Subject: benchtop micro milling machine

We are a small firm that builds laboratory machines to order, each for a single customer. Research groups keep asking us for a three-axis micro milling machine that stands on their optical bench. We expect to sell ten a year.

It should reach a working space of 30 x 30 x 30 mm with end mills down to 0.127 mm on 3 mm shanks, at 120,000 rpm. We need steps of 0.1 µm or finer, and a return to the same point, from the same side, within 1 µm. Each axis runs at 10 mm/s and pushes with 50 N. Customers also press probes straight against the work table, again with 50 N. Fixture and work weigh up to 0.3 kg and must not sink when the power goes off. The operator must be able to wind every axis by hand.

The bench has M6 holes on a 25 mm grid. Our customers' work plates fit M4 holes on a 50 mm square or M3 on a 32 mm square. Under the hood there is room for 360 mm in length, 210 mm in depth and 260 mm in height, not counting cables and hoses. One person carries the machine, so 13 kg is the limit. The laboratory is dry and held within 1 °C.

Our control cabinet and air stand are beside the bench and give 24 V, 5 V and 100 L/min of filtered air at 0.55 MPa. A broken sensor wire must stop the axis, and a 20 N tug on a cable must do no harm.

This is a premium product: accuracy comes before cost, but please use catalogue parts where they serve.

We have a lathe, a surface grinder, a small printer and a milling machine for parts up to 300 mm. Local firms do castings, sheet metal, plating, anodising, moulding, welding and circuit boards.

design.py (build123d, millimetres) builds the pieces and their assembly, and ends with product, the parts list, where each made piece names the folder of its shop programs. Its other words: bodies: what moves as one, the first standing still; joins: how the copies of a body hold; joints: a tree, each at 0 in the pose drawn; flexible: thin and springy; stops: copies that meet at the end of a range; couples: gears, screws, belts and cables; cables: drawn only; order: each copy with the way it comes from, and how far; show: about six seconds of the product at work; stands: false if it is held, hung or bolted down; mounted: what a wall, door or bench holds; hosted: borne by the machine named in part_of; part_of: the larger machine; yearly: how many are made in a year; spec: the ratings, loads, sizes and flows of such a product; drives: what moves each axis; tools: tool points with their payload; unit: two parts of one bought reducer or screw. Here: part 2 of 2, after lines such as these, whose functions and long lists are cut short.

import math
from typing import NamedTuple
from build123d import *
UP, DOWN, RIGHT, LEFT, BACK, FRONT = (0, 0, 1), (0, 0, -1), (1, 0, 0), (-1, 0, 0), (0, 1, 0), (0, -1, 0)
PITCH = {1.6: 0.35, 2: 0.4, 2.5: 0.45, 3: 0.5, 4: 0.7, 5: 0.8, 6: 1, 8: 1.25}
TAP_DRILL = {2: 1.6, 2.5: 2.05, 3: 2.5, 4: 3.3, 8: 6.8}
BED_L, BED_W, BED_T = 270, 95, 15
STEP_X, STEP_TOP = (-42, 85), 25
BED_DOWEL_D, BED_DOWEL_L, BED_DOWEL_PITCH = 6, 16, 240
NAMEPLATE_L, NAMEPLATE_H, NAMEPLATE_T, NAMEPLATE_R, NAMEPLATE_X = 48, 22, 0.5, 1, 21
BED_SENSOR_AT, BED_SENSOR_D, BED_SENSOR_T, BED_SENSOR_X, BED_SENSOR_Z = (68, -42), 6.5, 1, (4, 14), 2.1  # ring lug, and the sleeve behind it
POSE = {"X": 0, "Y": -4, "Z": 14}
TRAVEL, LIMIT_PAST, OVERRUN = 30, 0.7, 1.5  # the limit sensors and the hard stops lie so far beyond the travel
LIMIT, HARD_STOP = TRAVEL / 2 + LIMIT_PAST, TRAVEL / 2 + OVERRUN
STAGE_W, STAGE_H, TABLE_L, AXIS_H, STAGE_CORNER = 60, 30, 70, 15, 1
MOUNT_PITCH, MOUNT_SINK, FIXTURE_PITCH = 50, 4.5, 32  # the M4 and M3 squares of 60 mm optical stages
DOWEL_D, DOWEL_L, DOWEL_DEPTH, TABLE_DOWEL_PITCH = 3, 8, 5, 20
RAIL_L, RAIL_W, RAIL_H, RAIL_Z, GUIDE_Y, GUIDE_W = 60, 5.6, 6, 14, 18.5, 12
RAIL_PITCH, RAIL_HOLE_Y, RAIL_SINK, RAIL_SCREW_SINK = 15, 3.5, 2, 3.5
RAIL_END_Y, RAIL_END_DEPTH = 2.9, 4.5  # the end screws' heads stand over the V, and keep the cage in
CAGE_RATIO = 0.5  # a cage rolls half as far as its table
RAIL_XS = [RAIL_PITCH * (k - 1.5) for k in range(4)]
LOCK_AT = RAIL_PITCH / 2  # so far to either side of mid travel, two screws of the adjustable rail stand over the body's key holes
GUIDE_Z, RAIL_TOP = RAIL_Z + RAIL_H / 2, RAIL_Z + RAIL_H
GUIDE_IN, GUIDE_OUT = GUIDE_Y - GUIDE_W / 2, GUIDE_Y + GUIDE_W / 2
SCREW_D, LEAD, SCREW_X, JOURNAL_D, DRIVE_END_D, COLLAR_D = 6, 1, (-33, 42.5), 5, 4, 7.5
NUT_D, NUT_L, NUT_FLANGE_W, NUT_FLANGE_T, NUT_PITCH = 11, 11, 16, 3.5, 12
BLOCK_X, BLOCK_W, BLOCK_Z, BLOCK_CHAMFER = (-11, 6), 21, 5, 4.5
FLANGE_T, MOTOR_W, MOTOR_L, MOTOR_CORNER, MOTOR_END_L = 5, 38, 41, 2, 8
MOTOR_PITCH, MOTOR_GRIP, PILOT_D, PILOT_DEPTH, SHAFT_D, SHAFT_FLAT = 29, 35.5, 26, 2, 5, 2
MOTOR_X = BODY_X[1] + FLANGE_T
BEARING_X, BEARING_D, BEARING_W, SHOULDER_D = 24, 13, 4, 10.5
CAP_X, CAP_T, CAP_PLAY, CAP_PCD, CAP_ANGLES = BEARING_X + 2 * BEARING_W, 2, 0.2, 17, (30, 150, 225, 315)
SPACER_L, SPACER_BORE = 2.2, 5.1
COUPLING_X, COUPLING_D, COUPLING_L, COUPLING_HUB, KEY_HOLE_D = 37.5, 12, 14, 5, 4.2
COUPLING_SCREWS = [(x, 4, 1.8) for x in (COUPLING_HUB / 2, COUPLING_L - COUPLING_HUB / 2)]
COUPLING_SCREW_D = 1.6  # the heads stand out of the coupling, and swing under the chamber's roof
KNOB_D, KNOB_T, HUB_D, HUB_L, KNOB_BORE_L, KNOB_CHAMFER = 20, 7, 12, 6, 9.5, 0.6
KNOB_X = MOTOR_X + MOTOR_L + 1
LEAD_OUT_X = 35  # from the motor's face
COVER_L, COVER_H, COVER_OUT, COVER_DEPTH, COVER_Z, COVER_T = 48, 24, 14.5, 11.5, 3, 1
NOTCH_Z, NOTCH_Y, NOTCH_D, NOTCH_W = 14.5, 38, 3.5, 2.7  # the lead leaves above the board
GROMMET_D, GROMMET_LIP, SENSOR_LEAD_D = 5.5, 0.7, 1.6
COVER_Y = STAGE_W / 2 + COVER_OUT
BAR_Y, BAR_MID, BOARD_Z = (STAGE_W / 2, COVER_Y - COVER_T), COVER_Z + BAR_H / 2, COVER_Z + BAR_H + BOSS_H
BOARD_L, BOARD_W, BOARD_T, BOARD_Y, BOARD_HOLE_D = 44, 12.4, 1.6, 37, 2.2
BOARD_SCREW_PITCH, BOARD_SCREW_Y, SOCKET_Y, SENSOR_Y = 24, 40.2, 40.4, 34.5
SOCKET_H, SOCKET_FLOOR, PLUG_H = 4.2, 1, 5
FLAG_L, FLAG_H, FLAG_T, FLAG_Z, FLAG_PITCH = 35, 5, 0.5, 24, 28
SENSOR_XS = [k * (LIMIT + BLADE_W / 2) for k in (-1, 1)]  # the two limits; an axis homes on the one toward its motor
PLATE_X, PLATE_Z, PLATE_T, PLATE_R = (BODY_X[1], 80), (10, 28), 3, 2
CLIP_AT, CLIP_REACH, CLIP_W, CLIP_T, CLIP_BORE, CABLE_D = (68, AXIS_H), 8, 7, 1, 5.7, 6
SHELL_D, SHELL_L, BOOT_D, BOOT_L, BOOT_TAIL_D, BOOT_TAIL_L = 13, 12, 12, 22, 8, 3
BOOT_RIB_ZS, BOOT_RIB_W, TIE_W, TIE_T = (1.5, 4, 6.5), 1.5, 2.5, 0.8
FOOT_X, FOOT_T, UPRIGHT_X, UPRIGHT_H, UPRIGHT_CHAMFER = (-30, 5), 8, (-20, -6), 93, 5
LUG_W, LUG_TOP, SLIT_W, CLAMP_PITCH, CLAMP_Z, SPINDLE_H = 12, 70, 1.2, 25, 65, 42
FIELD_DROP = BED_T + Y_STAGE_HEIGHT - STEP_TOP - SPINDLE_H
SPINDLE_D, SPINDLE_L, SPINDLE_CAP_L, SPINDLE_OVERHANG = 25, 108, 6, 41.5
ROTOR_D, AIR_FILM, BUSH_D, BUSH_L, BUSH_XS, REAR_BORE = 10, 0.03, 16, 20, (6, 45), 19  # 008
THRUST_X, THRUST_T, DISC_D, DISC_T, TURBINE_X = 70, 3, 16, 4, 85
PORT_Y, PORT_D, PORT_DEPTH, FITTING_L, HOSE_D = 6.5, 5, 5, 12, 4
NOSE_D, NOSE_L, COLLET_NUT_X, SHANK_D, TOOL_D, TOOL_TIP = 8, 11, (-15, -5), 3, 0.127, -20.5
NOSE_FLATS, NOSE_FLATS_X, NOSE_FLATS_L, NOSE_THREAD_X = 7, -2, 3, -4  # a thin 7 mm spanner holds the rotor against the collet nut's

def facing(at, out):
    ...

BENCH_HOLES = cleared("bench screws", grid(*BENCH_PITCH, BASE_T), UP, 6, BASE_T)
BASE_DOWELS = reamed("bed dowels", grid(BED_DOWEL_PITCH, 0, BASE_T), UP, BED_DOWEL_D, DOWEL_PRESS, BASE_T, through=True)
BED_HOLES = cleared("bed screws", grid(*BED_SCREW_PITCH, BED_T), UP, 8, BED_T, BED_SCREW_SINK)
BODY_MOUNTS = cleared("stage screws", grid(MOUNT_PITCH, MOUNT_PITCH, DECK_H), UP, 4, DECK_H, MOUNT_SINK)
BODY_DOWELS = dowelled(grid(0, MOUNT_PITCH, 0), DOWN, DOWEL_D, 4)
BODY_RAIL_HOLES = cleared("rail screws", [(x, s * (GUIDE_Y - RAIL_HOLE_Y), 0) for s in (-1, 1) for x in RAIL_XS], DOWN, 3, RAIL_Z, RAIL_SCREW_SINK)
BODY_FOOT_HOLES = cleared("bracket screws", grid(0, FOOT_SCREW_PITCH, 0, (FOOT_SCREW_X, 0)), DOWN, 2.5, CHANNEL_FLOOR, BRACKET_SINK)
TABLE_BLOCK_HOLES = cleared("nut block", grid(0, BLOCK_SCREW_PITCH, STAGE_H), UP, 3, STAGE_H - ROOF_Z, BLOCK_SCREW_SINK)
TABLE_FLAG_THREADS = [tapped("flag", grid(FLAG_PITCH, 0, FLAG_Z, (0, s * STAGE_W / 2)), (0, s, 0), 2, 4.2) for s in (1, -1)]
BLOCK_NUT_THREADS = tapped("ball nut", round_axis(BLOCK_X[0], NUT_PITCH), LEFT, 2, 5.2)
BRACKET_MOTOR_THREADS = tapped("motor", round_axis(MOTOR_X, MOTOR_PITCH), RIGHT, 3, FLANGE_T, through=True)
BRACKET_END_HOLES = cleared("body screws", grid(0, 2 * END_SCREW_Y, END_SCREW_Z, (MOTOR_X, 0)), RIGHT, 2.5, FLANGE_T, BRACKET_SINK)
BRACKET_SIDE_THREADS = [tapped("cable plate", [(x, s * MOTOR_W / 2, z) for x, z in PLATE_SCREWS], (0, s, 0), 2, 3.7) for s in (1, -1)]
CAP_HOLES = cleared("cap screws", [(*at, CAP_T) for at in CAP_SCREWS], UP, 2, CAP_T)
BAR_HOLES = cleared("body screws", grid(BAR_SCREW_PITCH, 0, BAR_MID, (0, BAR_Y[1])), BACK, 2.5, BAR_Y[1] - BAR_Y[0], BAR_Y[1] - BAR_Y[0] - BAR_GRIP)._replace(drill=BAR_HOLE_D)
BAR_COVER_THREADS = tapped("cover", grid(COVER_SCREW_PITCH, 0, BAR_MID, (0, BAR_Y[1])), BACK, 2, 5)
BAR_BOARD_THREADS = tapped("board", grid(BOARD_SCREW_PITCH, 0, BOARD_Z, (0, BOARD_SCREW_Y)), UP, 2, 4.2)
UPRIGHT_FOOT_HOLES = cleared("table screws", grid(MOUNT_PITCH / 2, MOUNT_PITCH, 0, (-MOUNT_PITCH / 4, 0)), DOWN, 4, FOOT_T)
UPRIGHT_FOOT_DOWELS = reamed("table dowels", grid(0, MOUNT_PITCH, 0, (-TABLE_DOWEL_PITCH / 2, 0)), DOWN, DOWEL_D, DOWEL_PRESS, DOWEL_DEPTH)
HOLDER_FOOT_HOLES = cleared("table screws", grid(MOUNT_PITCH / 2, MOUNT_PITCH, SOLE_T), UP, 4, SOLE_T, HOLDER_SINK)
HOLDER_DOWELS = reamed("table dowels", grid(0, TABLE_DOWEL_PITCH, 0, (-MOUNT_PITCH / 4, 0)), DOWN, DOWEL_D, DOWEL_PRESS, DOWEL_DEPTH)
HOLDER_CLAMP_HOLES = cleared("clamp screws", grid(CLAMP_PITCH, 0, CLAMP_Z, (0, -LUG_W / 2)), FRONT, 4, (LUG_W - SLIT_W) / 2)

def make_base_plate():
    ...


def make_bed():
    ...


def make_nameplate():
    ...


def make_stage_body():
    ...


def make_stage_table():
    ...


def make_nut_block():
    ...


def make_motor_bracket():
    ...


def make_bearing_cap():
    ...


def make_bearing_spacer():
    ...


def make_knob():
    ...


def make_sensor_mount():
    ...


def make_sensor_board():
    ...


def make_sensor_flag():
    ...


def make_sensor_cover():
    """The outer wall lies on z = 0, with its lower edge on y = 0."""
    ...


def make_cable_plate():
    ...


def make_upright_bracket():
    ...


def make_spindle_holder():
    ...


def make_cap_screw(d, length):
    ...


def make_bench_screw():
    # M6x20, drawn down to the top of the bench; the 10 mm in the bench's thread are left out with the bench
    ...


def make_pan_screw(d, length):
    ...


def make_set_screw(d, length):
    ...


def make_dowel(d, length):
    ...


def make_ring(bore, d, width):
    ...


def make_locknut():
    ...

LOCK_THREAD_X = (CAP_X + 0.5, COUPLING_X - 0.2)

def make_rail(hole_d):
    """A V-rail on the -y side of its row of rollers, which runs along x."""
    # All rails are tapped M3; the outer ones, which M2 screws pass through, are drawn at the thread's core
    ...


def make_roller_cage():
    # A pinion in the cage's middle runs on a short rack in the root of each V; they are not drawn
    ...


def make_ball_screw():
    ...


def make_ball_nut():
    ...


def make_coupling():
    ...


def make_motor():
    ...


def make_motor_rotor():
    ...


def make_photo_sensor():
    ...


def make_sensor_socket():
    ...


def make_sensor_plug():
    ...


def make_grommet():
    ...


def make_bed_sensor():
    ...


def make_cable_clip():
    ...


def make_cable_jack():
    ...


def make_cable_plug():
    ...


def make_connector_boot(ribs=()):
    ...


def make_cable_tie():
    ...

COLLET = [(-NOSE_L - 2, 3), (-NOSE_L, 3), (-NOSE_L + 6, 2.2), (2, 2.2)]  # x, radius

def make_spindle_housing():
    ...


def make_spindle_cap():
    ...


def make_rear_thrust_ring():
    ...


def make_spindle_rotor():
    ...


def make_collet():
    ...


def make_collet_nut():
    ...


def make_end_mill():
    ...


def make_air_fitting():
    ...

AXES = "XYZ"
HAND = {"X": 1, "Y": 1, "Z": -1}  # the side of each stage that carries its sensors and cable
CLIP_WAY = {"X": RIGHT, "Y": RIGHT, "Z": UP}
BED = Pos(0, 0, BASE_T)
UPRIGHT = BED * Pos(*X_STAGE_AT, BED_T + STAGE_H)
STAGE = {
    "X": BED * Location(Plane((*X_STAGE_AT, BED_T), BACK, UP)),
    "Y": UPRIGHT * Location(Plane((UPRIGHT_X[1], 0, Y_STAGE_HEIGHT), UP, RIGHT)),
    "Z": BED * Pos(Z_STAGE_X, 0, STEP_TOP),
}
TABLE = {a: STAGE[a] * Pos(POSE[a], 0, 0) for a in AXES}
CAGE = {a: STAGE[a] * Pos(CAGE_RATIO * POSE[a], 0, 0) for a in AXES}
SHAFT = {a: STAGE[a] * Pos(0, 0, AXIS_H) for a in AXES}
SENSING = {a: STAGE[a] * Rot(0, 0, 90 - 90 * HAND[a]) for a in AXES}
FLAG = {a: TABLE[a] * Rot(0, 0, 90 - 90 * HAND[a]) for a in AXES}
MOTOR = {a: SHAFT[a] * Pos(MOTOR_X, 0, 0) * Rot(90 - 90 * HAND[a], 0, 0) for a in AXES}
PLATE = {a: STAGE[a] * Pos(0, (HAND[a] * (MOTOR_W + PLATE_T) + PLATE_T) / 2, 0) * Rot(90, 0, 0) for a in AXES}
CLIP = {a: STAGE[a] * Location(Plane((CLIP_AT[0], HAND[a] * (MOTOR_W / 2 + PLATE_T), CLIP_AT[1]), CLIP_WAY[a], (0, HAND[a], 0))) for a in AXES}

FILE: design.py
CONNECTOR = {"X": facing((-196, -28, SHELL_D / 2), (1, -4, 0)), "Y": facing((-110, -43, 101), (-4, -2, -10)), "Z": facing((120, -165, SHELL_D / 2), (-2, -1, 0))}
HOLDER = TABLE["Z"] * Pos(-MOUNT_PITCH / 4, 0, STAGE_H)
SPINDLE = HOLDER * Pos(-SPINDLE_OVERHANG, 0, SPINDLE_H)

INNER_RAILS = [Rot(0, 0, turn) * Pos(0, GUIDE_Y, GUIDE_Z) for turn in (0, 180)]
OUTER_RAILS = [place * Rot(180, 0, 0) for place in INNER_RAILS]
RAIL_ENDS = [facing((s * RAIL_L / 2, -RAIL_END_Y, 0), (s, 0, 0)) for s in (-1, 1)]
RAIL_SEATS = [Pos(x, -RAIL_HOLE_Y, RAIL_H / 2 - RAIL_SINK) for x in RAIL_XS]
BOARD_TOP = BOARD_Z + BOARD_T


def along(x):
    return Pos(x, 0, 0) * Location(Plane.YZ)


def on(frames, piece, places=(Pos(),)):
    """Copies of a piece at the same places of all three stages."""
    return [frames[a] * place * piece for a in AXES for place in places]


if __name__ == "__main__":
    bearings = [along(BEARING_X), along(BEARING_X + BEARING_W)]
    assembly = Compound(children=[
        Pos() * make_base_plate(),  # Base plate-1
        *[place * make_bench_screw() for place in BENCH_HOLES.seats()],  # Bench screw
        *[place * make_dowel(BED_DOWEL_D, BED_DOWEL_L) for place in BASE_DOWELS.seats(-BED_DOWEL_L / 2)],  # Bed dowel
        BED * make_bed(),  # Bed-1
        *[BED * place * make_cap_screw(8, 20) for place in BED_HOLES.seats()],  # Bed screw
        BED * Pos(NAMEPLATE_X, -BED_W / 2, STEP_TOP / 2) * Rot(90, 0, 0) * make_nameplate(),  # Nameplate-1
        BED * Pos(*BED_SENSOR_AT, STEP_TOP) * make_bed_sensor(),  # Bed sensor-1
        BED * Pos(*BED_SENSOR_AT, STEP_TOP + BED_SENSOR_T) * make_pan_screw(3, 5),  # Bed sensor screw-1
        *on(STAGE, make_dowel(DOWEL_D, DOWEL_L), [hole.seats(DOWEL_DEPTH - DOWEL_L)[0] for hole in BODY_DOWELS]),  # Stage dowel
        *on(STAGE, make_stage_body()),  # Stage body
        *on(STAGE, make_cap_screw(4, 16), BODY_MOUNTS.seats()),  # Stage screw
        *on(STAGE, make_rail(3), INNER_RAILS),  # Inner rail
        *on(CAGE, make_roller_cage(), INNER_RAILS),  # Roller cage
        *on(STAGE, make_cap_screw(3, 14), BODY_RAIL_HOLES.seats()),  # Inner rail screw
        *on(STAGE, make_pan_screw(2, 3), [rail * end for rail in INNER_RAILS for end in RAIL_ENDS]),  # Inner end screw
        *on(TABLE, make_stage_table()),  # Stage table
        *on(TABLE, make_rail(TAP_DRILL[3]), OUTER_RAILS),  # Outer rail
        *on(TABLE, make_cap_screw(2, 8), [rail * hole for rail in OUTER_RAILS for hole in RAIL_SEATS]),  # Outer rail screw
        *on(TABLE, make_pan_screw(2, 3), [rail * end for rail in OUTER_RAILS for end in RAIL_ENDS]),  # Outer end screw
        *on(TABLE, make_set_screw(2.5, 5), [facing((x, -GUIDE_OUT - 5, GUIDE_Z), FRONT) for x in RAIL_XS]),  # Preload screw
        *on(TABLE, make_nut_block()),  # Nut block
        *on(TABLE, make_cap_screw(3, 8), TABLE_BLOCK_HOLES.seats()),  # Nut block screw
        *on(TABLE, make_ball_nut(), [Pos(BLOCK_X[0], 0, AXIS_H)]),  # Ball nut
        *on(TABLE, make_cap_screw(2, 8), BLOCK_NUT_THREADS.seats(NUT_FLANGE_T)),  # Ball nut screw
        *on(SHAFT, make_ball_screw()),  # Ball screw
        *on(STAGE, make_motor_bracket()),  # Motor bracket
        *on(STAGE, make_cap_screw(2.5, 8), BRACKET_END_HOLES.seats() + BODY_FOOT_HOLES.seats()),  # Bracket screw
        *on(SHAFT, make_ring(7.8, BEARING_D, BEARING_W), bearings),  # Bearing outer ring
        *on(SHAFT, make_ring(JOURNAL_D, 7.7, BEARING_W), bearings),  # Bearing inner ring
        *on(SHAFT, make_bearing_cap(), [along(CAP_X)]),  # Bearing cap
        *on(SHAFT, make_cap_screw(2, 6), [along(CAP_X) * place for place in CAP_HOLES.seats()]),  # Bearing cap screw
        *on(SHAFT, make_bearing_spacer(), [along(CAP_X)]),  # Bearing spacer
        *on(SHAFT, make_locknut(), [along(CAP_X + SPACER_L)]),  # Locknut
        *on(SHAFT, make_coupling(), [Pos(COUPLING_X, 0, 0)]),  # Coupling
        *on(SHAFT, make_cap_screw(COUPLING_SCREW_D, 5), [Pos(COUPLING_X + x, y, z) for x, y, z in COUPLING_SCREWS]),  # Coupling screw
        *on(MOTOR, make_motor()),  # Motor
        *on(SHAFT, make_motor_rotor(), [Pos(MOTOR_X, 0, 0)]),  # Motor rotor
        *on(STAGE, make_cap_screw(3, 40), BRACKET_MOTOR_THREADS.seats(MOTOR_GRIP)),  # Motor screw
        *on(SHAFT, make_knob(), [along(KNOB_X) * Rot(0, 0, 90)]),  # Knob
        *on(SHAFT, make_set_screw(3, 4), [Pos(KNOB_X + HUB_L / 2, 0, SHAFT_FLAT + 4)]),  # Knob screw
        *on(SENSING, make_sensor_mount()),  # Sensor mount
        *on(SENSING, make_cap_screw(2.5, 12), BAR_HOLES.seats()),  # Sensor mount screw
        *on(SENSING, make_sensor_board(), [Pos(0, 0, BOARD_Z)]),  # Sensor board
        *on(SENSING, make_pan_screw(2, 5), BAR_BOARD_THREADS.seats(BOARD_T)),  # Board screw
        *on(SENSING, make_photo_sensor(), [Pos(x, SENSOR_Y, BOARD_TOP) for x in SENSOR_XS]),  # Photo sensor
        *on(SENSING, make_sensor_socket(), [Pos(0, SOCKET_Y, BOARD_TOP)]),  # Sensor socket
        *on(SENSING, make_sensor_plug(), [Pos(0, SOCKET_Y, BOARD_TOP + SOCKET_FLOOR)]),  # Sensor plug
        *on(SENSING, make_sensor_cover(), [Pos(0, COVER_Y, COVER_Z) * Rot(90, 0, 0)]),  # Sensor cover
        *[STAGE[a] * facing(((COVER_L - COVER_T) / 2, HAND[a] * NOTCH_Y, NOTCH_Z), RIGHT) * make_grommet() for a in AXES],  # Grommet
        *on(SENSING, make_pan_screw(2, 5), BAR_COVER_THREADS.seats(COVER_T)),  # Cover screw
        *on(FLAG, make_sensor_flag()),  # Sensor flag
        *on(FLAG, make_pan_screw(2, 4), TABLE_FLAG_THREADS[0].seats(FLAG_T)),  # Flag screw
        *on(PLATE, make_cable_plate()),  # Cable plate
        *[STAGE[a] * place * make_pan_screw(2, 6) for a in AXES for place in BRACKET_SIDE_THREADS[HAND[a] < 0].seats(PLATE_T)],  # Cable plate screw
        *on(CLIP, make_cable_clip()),  # Cable clip
        *on(CLIP, make_pan_screw(3, 5), [Pos(0, 0, 2 * CLIP_T)]),  # Clip screw
        *on(CONNECTOR, make_cable_jack()),  # Cable jack
        *on(CONNECTOR, make_cable_plug()),  # Cable plug
        *on(CONNECTOR, make_connector_boot(BOOT_RIB_ZS), [facing((0, 0, -SHELL_L), DOWN)]),  # Jack boot
        *on(CONNECTOR, make_connector_boot(), [Pos(0, 0, SHELL_L)]),  # Plug boot
        *on(CONNECTOR, make_cable_tie(), [Pos(0, 0, SHELL_L + BOOT_L - BOOT_TAIL_L)]),  # Cable tie
        UPRIGHT * make_upright_bracket(),  # Upright bracket-1
        *[UPRIGHT * place * make_dowel(DOWEL_D, DOWEL_L) for place in UPRIGHT_FOOT_DOWELS.seats(-DOWEL_DEPTH)],  # Upright dowel
        *[UPRIGHT * Pos(x, y, FOOT_T) * make_cap_screw(4, 14) for x, y, _ in UPRIGHT_FOOT_HOLES.mouths],  # Upright screw
        HOLDER * make_spindle_holder(),  # Spindle holder-1
        *[HOLDER * place * make_dowel(DOWEL_D, DOWEL_L) for place in HOLDER_DOWELS.seats(-DOWEL_DEPTH)],  # Holder dowel
        *[HOLDER * place * make_cap_screw(4, 10) for place in HOLDER_FOOT_HOLES.seats()],  # Holder screw
        *[HOLDER * place * make_cap_screw(4, 12) for place in HOLDER_CLAMP_HOLES.seats()],  # Clamp screw
        SPINDLE * make_spindle_housing(),  # Spindle housing-1
        SPINDLE * make_spindle_cap(),  # Spindle cap-1
        *[SPINDLE * along(x) * make_ring(ROTOR_D + 2 * AIR_FILM, BUSH_D, BUSH_L) for x in BUSH_XS],  # Air bearing
        SPINDLE * along(THRUST_X) * make_ring(ROTOR_D + 0.4, REAR_BORE, THRUST_T),  # Front thrust ring-1
        SPINDLE * make_rear_thrust_ring(),  # Rear thrust ring-1
        SPINDLE * make_spindle_rotor(),  # Spindle rotor-1
        SPINDLE * make_collet(),  # Collet-1
        SPINDLE * make_collet_nut(),  # Collet nut-1
        SPINDLE * Pos(TOOL_TIP, 0, 0) * make_end_mill(),  # End mill-1
        *[SPINDLE * Pos(0, s * PORT_Y, 0) * along(SPINDLE_L) * make_air_fitting() for s in (-1, 1)],  # Air fitting
    ])


# ---------------------------------------------------------------- bodies, order of assembly and cables

# Copies in one stage
FIXED = {"Stage dowel": 2, "Stage body": 1, "Stage screw": 4, "Inner rail": 2, "Inner rail screw": 8, "Inner end screw": 4,
         "Motor bracket": 1, "Bracket screw": 4, "Bearing outer ring": 2, "Bearing cap": 1, "Bearing cap screw": 4, "Motor": 1, "Motor screw": 4,
         "Sensor mount": 1, "Sensor mount screw": 2, "Sensor board": 1, "Board screw": 2, "Photo sensor": 2, "Sensor socket": 1, "Sensor plug": 1,
         "Sensor cover": 1, "Grommet": 1, "Cover screw": 2, "Cable plate": 1, "Cable plate screw": 2, "Cable clip": 1, "Clip screw": 1,
         "Cable jack": 1, "Cable plug": 1, "Jack boot": 1, "Plug boot": 1, "Cable tie": 1}
SLIDING = {"Stage table": 1, "Outer rail": 2, "Outer rail screw": 8, "Outer end screw": 4, "Preload screw": 4, "Nut block": 1, "Nut block screw": 2,
           "Ball nut": 1, "Ball nut screw": 4, "Sensor flag": 1, "Flag screw": 2}
ROLLING = {"Roller cage": 2}
TURNING = {"Ball screw": 1, "Bearing inner ring": 2, "Bearing spacer": 1, "Locknut": 1, "Coupling": 1, "Coupling screw": 2, "Motor rotor": 1,
           "Knob": 1, "Knob screw": 1}
CARRIER = {"X": "frame", "Y": "X table", "Z": "frame"}


def copies(piece, count, first=1):
    return [f"{piece}-{first + k}" for k in range(count)]


def of(axis, *pieces):
    """The copies of these pieces in one stage."""
    counts = FIXED | SLIDING | ROLLING | TURNING
    return [copy for piece in pieces for copy in copies(piece, counts[piece], AXES.index(axis) * counts[piece] + 1)]


def point(frame, at=(0, 0, 0)):
    return [round(v, 3) for v in (frame * Pos(at)).position]


def way(frame, direction):
    return [round(v, 3) for v in (frame * Pos(direction)).position - frame.position]


def put(names, side=UP, travel=30):
    return {"put": names, "from": side, "travel": travel}


def wound(a, to, by_table=False):
    """For one step, the table is wound so far from mid travel; a stage that is held by its table moves its body the other way."""
    moved, shift = (FIXED | TURNING, POSE[a] - to) if by_table else (SLIDING, to - POSE[a])
    return {"aside": {copy: way(STAGE[a], (share * shift, 0, 0)) for pieces, share in ((moved, 1), (ROLLING, CAGE_RATIO)) for copy in of(a, *pieces)}}


def build_stage(a):
    """The steps that build one stage on the bench."""
    def fit(side, travel, *pieces, pick=slice(None)):
        return put(of(a, *pieces)[pick], way(STAGE[a], side), travel)

    def bring(group, side, travel):
        return put([f"@{a} {group}"], way(STAGE[a], side), travel)

    flank, first, second = (0, HAND[a], 0), slice(0, None, 2), slice(1, None, 2)
    free_end, motor_end = slice(0, 4, 3), slice(1, 3)
    reference, holding, locking = slice(4), slice(4, 8, 2), slice(5, 8, 2)  # screws of the outer rails
    return [
        {"group": f"{a} screw set", "steps": [
            {"put": of(a, "Nut block")}, fit(LEFT, 75, "Ball screw", "Ball nut"), fit(LEFT, 50, "Ball nut screw")]},
        {"group": f"{a} drive", "steps": [
            {"put": of(a, "Motor bracket")},
            *[fit(RIGHT, 40, "Bearing outer ring", "Bearing inner ring", pick=pick) for pick in (first, second)],
            fit(RIGHT, 30, "Bearing cap"), fit(RIGHT, 35, "Bearing cap screw"), bring("screw set", LEFT, 30),
            fit(RIGHT, 30, "Bearing spacer"), fit(RIGHT, 30, "Locknut"), fit(RIGHT, 25, "Coupling"), fit(UP, 25, "Coupling screw", pick=first)]},
        {"group": f"{a} carriage", "steps": [
            # The reference rail is screwed tight against its shoulder; the adjustable one hangs finger-tight on two screws, drawn back into its gap.
            {"put": of(a, "Stage table")}, fit(DOWN, 15, "Outer rail"),
            *[fit(DOWN, 15, "Outer rail screw", pick=pick) for pick in (reference, holding)], fit(RIGHT, 15, "Outer end screw", pick=motor_end)]},
        {"group": f"{a} board", "steps": [{"put": of(a, "Sensor board")}, fit(UP, 10, "Photo sensor"), fit(UP, 10, "Sensor socket")]},
        {"group": f"{a} sensors", "steps": [
            {"put": of(a, "Sensor mount")}, bring("board", UP, 10), fit(UP, 15, "Board screw"), fit(UP, 10, "Sensor plug")]},
        {"group": f"{a} cover", "steps": [{"put": of(a, "Sensor cover")}, fit((0, -HAND[a], 0), 10, "Grommet")]},
        {"group": f"{a} stage", "steps": [
            # Each inner rail is pushed sideways against its open shoulder and screwed down.
            {"put": of(a, "Stage body")},
            fit(FRONT, 20, "Inner rail", pick=second), fit(DOWN, 25, "Inner rail screw", pick=slice(4)),
            fit(BACK, 20, "Inner rail", pick=first), fit(DOWN, 25, "Inner rail screw", pick=slice(4, 8)),
            fit(RIGHT, 15, "Inner end screw", pick=motor_end), bring("drive", UP, 30),
            fit(RIGHT, 15, "Bracket screw", pick=slice(2)), fit(DOWN, 20, "Bracket screw", pick=slice(2, 4)),
            fit(RIGHT, 20, "Motor", "Motor rotor"), fit(RIGHT, 60, "Motor screw"), fit(UP, 25, "Coupling screw", pick=second),
            fit(RIGHT, 15, "Knob"), fit(UP, 20, "Knob screw"),
            # The carriage comes down on the nut block. While it is drawn half out, which parts the racks, the cages slide in between
            # the slack rails; pushing it home meshes their pinions. Both are listed at their final places
            bring("carriage", UP, 25), fit(LEFT, 70, "Roller cage"), fit(UP, 20, "Nut block screw"),
            fit(LEFT, 15, "Inner end screw", pick=free_end), fit(LEFT, 15, "Outer end screw", pick=free_end),
            fit(flank, 10, "Sensor flag"), fit(flank, 10, "Flag screw"),
            # The preload screws take up the play. Then the rail is locked through the body's key holes: its other two screws go in
            # with the table wound toward the motor, and the first two are tightened with it wound as far the other way.
            fit(FRONT, 10, "Preload screw"), fit(DOWN, 30, "Outer rail screw", pick=locking) | wound(a, LOCK_AT, by_table=True),
            bring("sensors", DOWN, 25), fit(flank, 25, "Sensor mount screw"),
            bring("cover", flank, 20), fit(flank, 10, "Cover screw"),
            fit(flank, 30, "Cable plate"), fit(flank, 30, "Cable plate screw"), fit(flank, 30, "Cable clip"), fit(flank, 30, "Clip screw")]},
    ]


def mount_stage(a):
    """A stage goes onto its dowels; its table is wound to each end in turn, which uncovers the two screws at the other."""
    out, screws = way(STAGE[a], UP), of(a, "Stage screw")
    steps = [put(of(a, "Stage dowel"), out), put([f"@{a} stage"], out, 60)]
    for pair, end in ((screws[:2], TRAVEL / 2), (screws[2:], -TRAVEL / 2)):
        steps.append(put(pair, out, 45) | wound(a, end))
    return steps


def run(body, frame, *stations):
    """Places and headings of a cable, given in a piece's frame."""
    return [[body, point(frame, at), way(frame, heading)] for at, heading in stations]


def stage_cables(a):
    """Five motor leads and the sensor lead enter the pigtail at the clip; beyond the connector an extension runs off to the cabinet."""
    def local(*stations):
        return run(CARRIER[a], STAGE[a], *[[(x, HAND[a] * y, z) for x, y, z in station] for station in stations])

    cable_y, grommet = MOTOR_W / 2 + PLATE_T + CLIP_T + CLIP_BORE / 2, (MOTOR_X + LEAD_OUT_X, MOTOR_W / 2 + 1.5)
    cores = [(1.8 * math.cos(math.radians(72 * k)), 1.8 * math.sin(math.radians(72 * k))) for k in range(-2, 3)]
    sensor = [((0, SOCKET_Y, BOARD_TOP + SOCKET_FLOOR + PLUG_H), UP), ((5.5, 40, 24), RIGHT), ((COVER_L / 2 - 2, NOTCH_Y, NOTCH_Z), RIGHT),
              ((COVER_L / 2 + 1, NOTCH_Y, NOTCH_Z), RIGHT), ((38, 35, 7), RIGHT), ((45, 34, 7), RIGHT)]
    if CLIP_WAY[a] == UP:
        x, z = CLIP_AT[0] - CLIP_W / 2, AXIS_H + CLIP_REACH
        leads = [[((84, 28 + k / 3, 8 + k), (-3, 0, -1)), ((68, 28 + k / 3, 3 + k), LEFT), ((55 + k, 28, 14), UP), ((x, cable_y + i, z - j), RIGHT)] for k, (i, j) in enumerate(cores)]
        sensor += [((54, 31, 16), (1, -1, 3)), ((x, cable_y, z), RIGHT)]
        pigtail = local(((x, cable_y, z), RIGHT), ((x + 14, cable_y, z), RIGHT))
    else:
        x, z = CLIP_AT[0] + CLIP_REACH, AXIS_H + CLIP_W / 2
        leads = [[((90 - k, 29, 22 + k / 2), (-1, 0, 3)), ((82, 28, 31 - k), LEFT), ((x + j, cable_y + i, z), DOWN)] for k, (i, j) in enumerate(cores)]
        sensor += [((78, 31, 8), RIGHT), ((88, 31, 19), UP), ((82, 29, 26), (-3, -1, 0)), ((x, cable_y, z), DOWN)]
        pigtail = local(((x, cable_y, z), DOWN), ((x, cable_y, z - 9), DOWN))
    slack, tail = CABLE_WAYS[a]
    jack, plug = (run(CARRIER[a], CONNECTOR[a], *[((0, 0, s * (SHELL_L + z)), UP) for z in (0, BOOT_L)][::s]) for s in (-1, 1))
    return [
        *[{"d": 1, "finish": f"{colour} plastic", "through": local(((*grommet, AXIS_H + 1.4 * (k - 2)), BACK), *lead)}
          for k, (colour, lead) in enumerate(zip(("black", "grey", "white", "dark grey", "light grey"), leads))],
        {"d": SENSOR_LEAD_D, "finish": "grey plastic", "through": local(*sensor)},
        {"d": CABLE_D, "finish": "dark grey rubber", "through": pigtail + run(CARRIER[a], Pos(), *slack) + jack},
        {"d": CABLE_D, "finish": "black rubber", "through": plug + run("frame", Pos(), *tail)},
    ]


def hose(side):
    y = side * PORT_Y
    stub = run("Z table", SPINDLE, ((SPINDLE_L + 3, y, 0), RIGHT), ((SPINDLE_L + FITTING_L + 2, y, 0), RIGHT))
    return {"d": HOSE_D, "finish": "black plastic", "through": stub + run("frame", Pos(), ((225, y / 2, 52), (2, 0, -3)), ((290, y / 2, HOSE_D / 2), RIGHT))}


def bed_sensor_lead():
    """It joins the leads of the Z stage where they enter their clip."""
    stub = run("frame", BED * Pos(*BED_SENSOR_AT, STEP_TOP), ((BED_SENSOR_X[1], 0, BED_SENSOR_Z), RIGHT))
    return {"d": 1, "finish": "black plastic", "through": stub + run("frame", Pos(), ((91, -38, 44), (1, 1, 3)), ((100.5, -27.63, 56.51), RIGHT))}


# The loop of each pigtail, and the way of its extension over the bench
CABLE_WAYS = {
    "X": ([((-130, 81, 11), LEFT), ((-190, 72, 19), (-1, -1, 0)), ((-208, 32, 12), (0, -4, -1))],
          [((-165, -100, 3), (1, -1, 0)), ((-140, -150, 3), FRONT)]),
    "Y": ([((-103, -29, 172), (0, -1, -4))],
          [((-146, -54, 42), (-3, -1, -3)), ((-177, -78, 20), (0, -3, -1)), ((-148, -110, 11), (3, -2, -1)), ((-100, -160, 3), (1, -2, 0))]),
    "Z": ([((140, -27, 50), (4, -1, -3)), ((162, -50, 22), (1, -4, -3)), ((167, -85, 10), (0, -4, -1)), ((167, -125, 6), FRONT)],
          [((50, -200, 3), (-2, -1, 0))]),
}

GUIDE = "crossed roller guide, size 2, 60 long, ten rollers, with anti-creep rack and pinion, linear slide"
BALL_SCREW = "ground ball screw 0601, 6 x 1 lead, preloaded flanged nut, collar with flats"
BEARING = "angular contact ball bearing 5 x 13 x 4, of a matched pair"
STEPPER = "five-phase stepper motor, 38 frame, 0.36 deg, 0.75 A, 0.1 N m, double shaft"
ROUND_JACK = "round in-line jack with boot, 12 pins, keyed, 2 A"
ROUND_PLUG = "round push-pull plug with boot, 12 pins, keyed, 2 A"
AIR_SPINDLE = "air-bearing turbine spindle motor 25 x 108, 120000 rpm, 14 W, 0.5 MPa, with 3 mm collet"
BLACK = "black anodised"
GROOVE_R, GROOVE_FEED = 8, 20
CAGES = [(a, f"{a} cage {k + 1}", of(a, "Roller cage", "Outer rail")[k::2]) for a in AXES for k in range(2)]  # axis, name, cage and its outer rail
SPINDLE_CASE = ["Spindle housing-1", "Spindle cap-1", *copies("Air bearing", 2), "Front thrust ring-1", "Rear thrust ring-1"]
SPINDLE_SHAFT = ["Spindle rotor-1", "Collet-1"]


def made(folder, material, finish):
    return {"folder": folder, "material": material, "finish": finish}


def unit(name, material, finish, grams, *threads):
    return {"bought": name, "material": material, "finish": finish, "grams": grams, "threads": list(threads)}


def thread(d, start, end, male=False, pitch=None):
    return {"male": male, "d": d, "pitch": pitch or PITCH[d], "from": start, "to": end}


RAIL_END_THREADS = [thread(2, (s * RAIL_L / 2, -RAIL_END_Y, 0), (s * (RAIL_L / 2 - RAIL_END_DEPTH), -RAIL_END_Y, 0)) for s in (-1, 1)]
RAIL_THREADS = [thread(3, (x, -RAIL_HOLE_Y, -RAIL_H / 2), (x, -RAIL_HOLE_Y, RAIL_H / 2 - RAIL_SINK)) for x in RAIL_XS]

product = {
    "name": "Benchtop three-axis micro milling machine",
    "yearly": 10,
    "pieces": {
        # Base plate, bed and spindle holder are nickel plated; their finishes name the look
        "Base plate": made("base_plate", "mild steel S235", "grey steel"),
        "Bed": made("bed", "steel C45", "grey steel"),
        "Nameplate": made("nameplate", "aluminium 5052-H32", "aluminium"),
        "Stage body": made("stage_body", "aluminium 6061-T6", BLACK),
        "Stage table": made("stage_table", "aluminium 6061-T6", BLACK),
        "Nut block": made("nut_block", "aluminium 6061-T6", BLACK),
        "Motor bracket": made("motor_bracket", "aluminium 6061-T6", BLACK),
        "Bearing cap": made("bearing_cap", "stainless spring steel 301", "stainless steel"),
        "Bearing spacer": made("bearing_spacer", "stainless steel 303", "stainless steel"),
        "Knob": made("knob", "aluminium 6061-T6", BLACK),
        "Sensor mount": made("sensor_mount", "aluminium 6061-T6", BLACK),
        "Sensor board": made("sensor_board", "FR4", "green plastic"),
        "Sensor flag": made("sensor_flag", "steel DC01", "blackened steel"),
        "Sensor cover": made("sensor_cover", "aluminium 5052-H32", BLACK),
        "Cable plate": made("cable_plate", "steel DC01", "blackened steel"),
        "Upright bracket": made("upright_bracket", "aluminium 6061-T6", BLACK),
        "Spindle holder": made("spindle_holder", "steel C45", "steel"),
        "Inner rail": unit(GUIDE, "bearing steel 100Cr6", "steel", 13, *RAIL_THREADS, *RAIL_END_THREADS),
        "Outer rail": unit(GUIDE, "bearing steel 100Cr6", "steel", 13, *RAIL_END_THREADS),
        "Roller cage": unit(GUIDE, "bearing steel 100Cr6", "steel", 1),
        "Ball screw": unit(BALL_SCREW, "bearing steel 100Cr6", "steel", 16, thread(JOURNAL_D, (LOCK_THREAD_X[0], 0, 0), (LOCK_THREAD_X[1], 0, 0), True, 0.5)),
        "Ball nut": unit(BALL_SCREW, "bearing steel 100Cr6", "blackened steel", 11),
        "Bearing outer ring": unit(BEARING, "bearing steel 100Cr6", "steel", 1.6),
        "Bearing inner ring": unit(BEARING, "bearing steel 100Cr6", "steel", 0.8),
        "Coupling": unit("slit clamp coupling 12 x 14, bores 4 and 5, 0.4 N m, M1.6 clamp screws, swing 13", "aluminium 7075-T6", BLACK, 3.5,
                         *[thread(COUPLING_SCREW_D, (x, y, -0.3), (x, y, -5)) for x, y, _ in COUPLING_SCREWS]),
        "Motor": unit(STEPPER, "steel", "black paint", 200),
        "Motor rotor": unit(STEPPER, "steel", "steel", 60),
        "Photo sensor": unit("slotted photo-interrupter EE-SX1108", "PBT-GF30", "black plastic", 0.1),
        "Sensor socket": unit("JST SH socket BM05B-SRSS-TB, 5 pins, 1 A", "PA6", "white plastic", 0.1),
        "Sensor plug": unit("JST SH plug SHR-05V-S, 5 pins, 1 A", "PBT-GF30", "white plastic", 0.1),
        "Grommet": unit("rubber grommet, bore 1.6, for a 3.5 hole in 1 mm sheet", "rubber NBR", "black rubber", 0.05),
        "Bed sensor": unit("thermistor 10k in a ring lug for M3, with two-core lead", "brass C360", "chrome", 1),
        "Cable clip": unit("P-clip for 6 mm cable", "PA6", "white plastic", 0.4),
        "Cable jack": unit(ROUND_JACK, "zinc", "chrome", 6),
        "Cable plug": unit(ROUND_PLUG, "zinc", "chrome", 9),
        "Jack boot": unit(ROUND_JACK, "rubber", "black rubber", 2),
        "Plug boot": unit(ROUND_PLUG, "rubber", "black rubber", 2),
        "Cable tie": unit("cable tie 2.5 wide, cut flush", "PA6", "white plastic", 0.1),
        "Spindle housing": unit(AIR_SPINDLE, "stainless steel 420", "stainless steel", 195),
        "Spindle cap": unit(AIR_SPINDLE, "stainless steel 420", "stainless steel", 52,
                            *[thread(PORT_D, (SPINDLE_L, s * PORT_Y, 0), (SPINDLE_L - PORT_DEPTH, s * PORT_Y, 0)) for s in (-1, 1)]),
        "Air bearing": unit(AIR_SPINDLE, "sintered bronze", "bronze", 16),
        "Front thrust ring": unit(AIR_SPINDLE, "sintered bronze", "bronze", 4),
        "Rear thrust ring": unit(AIR_SPINDLE, "sintered bronze", "bronze", 6),
        "Spindle rotor": unit(AIR_SPINDLE, "stainless steel 420", "steel", 58, thread(NOSE_D, (NOSE_THREAD_X, 0, 0), (-NOSE_L, 0, 0), True, 0.75)),
        "Collet": unit(AIR_SPINDLE, "spring steel", "steel", 1.5) | {"flexible": True},
        "Collet nut": unit(AIR_SPINDLE, "stainless steel 420", "steel", 4, thread(NOSE_D, (COLLET_NUT_X[1], 0, 0), (COLLET[0][0], 0, 0), pitch=0.75)),
        "End mill": {"bought": "carbide micro end mill 0.127, shank 3", "material": "carbide", "finish": "steel"},
        "Air fitting": unit("push-in fitting M5 for 4 mm tube, inner hexagon", "brass C360", "chrome", 3, thread(PORT_D, (0, 0, 0), (0, 0, -3.5), True)),
        "Bench screw": {"bought": "socket cap screw M6 x 20, drawn without the length that is in the bench", "material": "steel", "finish": "blackened steel", "hosted": True},
        "Bed screw": {"bought": "ISO4762 M8x20", "finish": "blackened steel"},
        "Bed dowel": {"bought": "ISO2338 6x16"},
        "Stage dowel": {"bought": "ISO2338 3x8"},
        "Upright dowel": {"bought": "ISO2338 3x8"},
        "Holder dowel": {"bought": "ISO2338 3x8"},
        "Stage screw": {"bought": "ISO4762 M4x16", "finish": "blackened steel"},
        "Inner rail screw": {"bought": "ISO4762 M3x14"},
        "Outer rail screw": {"bought": "ISO4762 M2x8"},
        "Inner end screw": {"bought": "ISO7045 M2x3"},
        "Outer end screw": {"bought": "ISO7045 M2x3"},
        "Preload screw": {"bought": "ISO4026 M2.5x5", "finish": "blackened steel"},
        "Nut block screw": {"bought": "ISO4762 M3x8", "finish": "stainless steel"},
        "Ball nut screw": {"bought": "ISO4762 M2x8", "finish": "blackened steel"},
        "Bracket screw": {"bought": "ISO4762 M2.5x8"},
        "Bearing cap screw": {"bought": "ISO4762 M2x6"},
        "Locknut": {"bought": "ISO4035 M5x0.5"},
        "Coupling screw": {"bought": "ISO4762 M1.6x5", "finish": "blackened steel"},
        "Motor screw": {"bought": "ISO4762 M3x40", "finish": "stainless steel"},
        "Knob screw": {"bought": "ISO4026 M3x4", "finish": "stainless steel"},
        "Sensor mount screw": {"bought": "ISO4762 M2.5x12"},
        "Board screw": {"bought": "ISO7045 M2x5"},
        "Cover screw": {"bought": "ISO7045 M2x5", "finish": "blackened steel"},
        "Flag screw": {"bought": "ISO7045 M2x4"},
        "Cable plate screw": {"bought": "ISO7045 M2x6", "finish": "stainless steel"},
        "Clip screw": {"bought": "ISO7045 M3x5"},
        "Bed sensor screw": {"bought": "ISO7045 M3x5"},
        "Upright screw": {"bought": "ISO4762 M4x14", "finish": "blackened steel"},
        "Holder screw": {"bought": "ISO4762 M4x10", "finish": "stainless steel"},
        "Clamp screw": {"bought": "ISO4762 M4x12", "finish": "stainless steel"},
    },
    # The connectors hang or lie free on their cables, and count with their stage's body
    "bodies": {
        "frame": ["Base plate-1", "Bed-1"],
        "X table": of("X", *SLIDING) + ["Upright bracket-1"] + copies("Upright dowel", 2) + copies("Upright screw", 4) + of("Y", *FIXED),
        "Y table": of("Y", *SLIDING),
        "Z table": of("Z", *SLIDING) + ["Spindle holder-1"] + copies("Holder dowel", 2) + copies("Holder screw", 4) + copies("Clamp screw", 2)
                   + SPINDLE_CASE + copies("Air fitting", 2),
        **{name: pair[:1] for _, name, pair in CAGES},
        **{f"{a} screw": of(a, *TURNING) for a in AXES},
        "spindle rotor": SPINDLE_SHAFT + ["Collet nut-1", "End mill-1"],
    },
    # Locknuts and the screws of preload, ball nut, nut block, bearing cap, coupling, knob and flag are set with threadlocker, listed as plain threads
    "joins": [
        ["Nameplate-1", "Bed-1", "glue"],
        *[[pin, "Base plate-1", "press"] for pin in copies("Bed dowel", 2)],
        *[[pin, "Upright bracket-1" if a == "Y" else "Bed-1", "press"] for a in AXES for pin in of(a, "Stage dowel")],
        *[[pin, "Upright bracket-1", "press"] for pin in copies("Upright dowel", 2)],
        *[[pin, "Spindle holder-1", "press"] for pin in copies("Holder dowel", 2)],
        *[[*of(a, "Coupling", shaft), "clamp"] for a in AXES for shaft in ("Ball screw", "Motor rotor")],
        *[[part, *of(a, "Sensor board"), "solder"] for a in AXES for part in of(a, "Photo sensor", "Sensor socket")],
        *[[*of(a, "Sensor plug", "Sensor socket"), "press"] for a in AXES],  # a friction lock that pulls out by hand
        *[[*of(a, "Grommet", "Sensor cover"), "snap"] for a in AXES],
        *[[*of(a, "Cable tie", "Plug boot"), "tie"] for a in AXES],
        ["Spindle holder-1", "Spindle housing-1", "clamp"],
        ["Collet-1", "End mill-1", "clamp"],
    ],
    # Each axis runs from limit sensor to limit sensor, a little more than its working travel
    "joints": [
        *[{"name": a, "type": "slide", "on": CARRIER[a], "moves": f"{a} table", "at": point(TABLE[a], (0, 0, GUIDE_Z)), "axis": way(STAGE[a], RIGHT),
           "range": [-LIMIT - POSE[a], LIMIT - POSE[a]]} for a in AXES],
        *[{"name": name, "type": "slide", "on": CARRIER[a], "moves": name, "at": point(CAGE[a], (0, 0, GUIDE_Z)), "axis": way(STAGE[a], RIGHT),
           "range": [CAGE_RATIO * (end - POSE[a]) for end in (-LIMIT, LIMIT)]} for a, name, _ in CAGES],
        *[{"name": f"{a} screw", "type": "hinge", "on": CARRIER[a], "moves": f"{a} screw", "at": point(SHAFT[a], (BEARING_X + BEARING_W, 0, 0)),
           "axis": way(STAGE[a], RIGHT)} for a in AXES],
        {"name": "spindle", "type": "hinge", "on": "Z table", "moves": "spindle rotor", "at": point(SPINDLE, (SPINDLE_OVERHANG, 0, 0)), "axis": LEFT},
    ],
    "stops": [{"joint": a, "at": s * HARD_STOP - POSE[a], "between": of(a, "Nut block", met)} for a in AXES for s, met in ((-1, "Stage body"), (1, "Motor bracket"))],
    "couples": [
        *[{"follows": f"{a} screw", "drive": a, "ratio": -360 / LEAD, "between": of(a, "Ball screw", "Ball nut"), "unit": True} for a in AXES],
        *[{"follows": name, "drive": a, "ratio": CAGE_RATIO, "between": pair, "unit": True} for a, name, pair in CAGES],
    ],
    # The drivers' run current is set to 0.24 A, at which a motor gives 32 mN m. Less 5 mN m of drag, on the 1 mm lead at 90%, an axis stalls at about 150 N.
    # 1000 steps x 20 microsteps a turn are 50 nm. Unpowered, the loaded Y table asks 0.7 mN m of some 5 mN m of preload drag and detent.
    "drives": [
        *[{"joint": a, "by": of(a, "Motor", "Motor rotor"), "rated": 50, "peak": 150, "speed": 10, "brake": False} for a in AXES],
        {"joint": "spindle", "by": ["Spindle housing-1", "Spindle rotor-1"], "rated": 0.0011, "peak": 0.0022, "speed": 720000, "brake": False},
    ],
    "tools": [
        {"on": "Stage table-2", "at": point(TABLE["Y"], (-FIELD_DROP, 0, STAGE_H)), "payload_kg": 0.3},
        {"on": "End mill-1", "at": point(SPINDLE, (TOOL_TIP, 0, 0)), "payload_kg": 0},
    ],
    # Supply, all from the control cabinet and the air stand, which stand apart from the machine; mains and its earth end in the cabinet:
    #   24 V, 5 A   fuse -> three five-phase microstep drivers, set to 0.24 A a phase -> pins 1-5 of each 12-pin connector (2 A) -> pigtail -> five motor leads
    #   5 V, 0.2 A  fuse -> sensor boards, 25 mA each -> pins 6 and 7 -> pigtail -> five-core sensor lead -> J1.1 and J1.5
    #   inputs      both limits of each axis, J1.2 and J1.4 (open drain) -> pins 8 and 9 -> the motion controller's Schmitt inputs, each with
    #               10 nF to ground and 4k7 to the controller's own 5 V. Only a powered board with a clear beam pulls an input low: a broken core,
    #               a dead board or the flag in the beam reads as a limit and stops the axis
    #   bed sensor  thermistor -> pins 11 and 12 of the Z connector -> an analogue input of the controller, with 10k to its own 5 V.
    #               A reading outside 10 to 40 deg C, as a broken core gives, stops all axes
    #   air         0.55 MPa, 90 L/min, hoses of 1 m: the -y hose to the turbine (80 L/min), through a regulator and a 24 V valve;
    #               the +y hose to the bearings (10 L/min), always on, from a 10 L receiver behind a non-return valve on the air stand.
    #               If the supply fails, the receiver stays over 0.4 MPa for 90 s; the rotor runs down in 60
    #   stop        the cabinet's latching button, the hood's locking switch and the low-pressure switch ahead of the non-return valve cut the 24 V of the
    #               drivers and of the turbine valve; a safety delay relay lets the hood open 90 s later
    #   There are no brakes or encoders: steps are counted from the limit sensor toward the motor.
    "cables": [cable for a in AXES for cable in stage_cables(a)] + [hose(-1), hose(1), bed_sensor_lead()],

    # Nut block and ball nut screws are listed where they go in; they are tightened last, with the table run up to the bearings
    "order": [
        {"put": ["Base plate-1"]}, put(copies("Bench screw", 4)), put(copies("Bed dowel", 2)), put(["Bed-1"]), put(copies("Bed screw", 4), travel=40),
        put(["Nameplate-1"], FRONT), put(["Bed sensor-1"]), put(["Bed sensor screw-1"]),
        *build_stage("X"), *mount_stage("X"),
        # Two dowels hold the upright true to the X travel within 0.4 mrad; it is indicated within their play and tightened to 3 N m before Y covers its screws.
        {"group": "upright", "steps": [{"put": ["Upright bracket-1"]}, put(copies("Upright dowel", 2), DOWN)]},
        put(["@upright"]), put(copies("Upright screw", 4), travel=110),
        *build_stage("Y"), *mount_stage("Y"),
        *build_stage("Z"), *mount_stage("Z"),
        {"group": "holder", "steps": [{"put": ["Spindle holder-1"]}, put(copies("Holder dowel", 2), DOWN)]},
        put(["@holder"]), put(copies("Holder screw", 4), travel=80),
        put(SPINDLE_CASE + SPINDLE_SHAFT, RIGHT, 100), put(copies("Clamp screw", 2), FRONT), put(copies("Air fitting", 2), RIGHT),
        put(["End mill-1"], LEFT), put(["Collet nut-1"], LEFT, 20),
        *[put(of(a, "Cable jack", "Jack boot"), FRONT, 60) for a in AXES],
        *[put(of(a, "Cable plug", "Plug boot"), way(CONNECTOR[a], UP), 15) for a in AXES],
        *[put(of(a, "Cable tie"), way(CONNECTOR[a], UP), 10) for a in AXES],
    ],
    "show": [
        {"move": {"Z": -GROOVE_FEED, "Y": -GROOVE_R, "spindle": 2160}, "seconds": 2},
        *[{"move": {"X": round(GROOVE_R * math.sin(math.radians(turn)), 2), "Y": round(-GROOVE_R * math.cos(math.radians(turn)), 2),
                    "spindle": 2160 + 14 * turn}, "seconds": 0.42, "steady": True} for turn in range(30, 361, 30)],
        {"move": {"Z": 0, "Y": 0, "spindle": 9360}, "seconds": 2},
    ],
    "stands": False,
    "mounted": ["Base plate-1", *copies("Bench screw", 4)],
    "part_of": "optical bench",
    "spec": {
        "grams": 11000,
        "volts": 24,
        "mates": [["Stage table-2", "holes 50"], ["Stage table-2", "holes 32"]],
        "loads": [{"on": "Stage table-2", "newtons": 50, "way": LEFT}],
    },
}
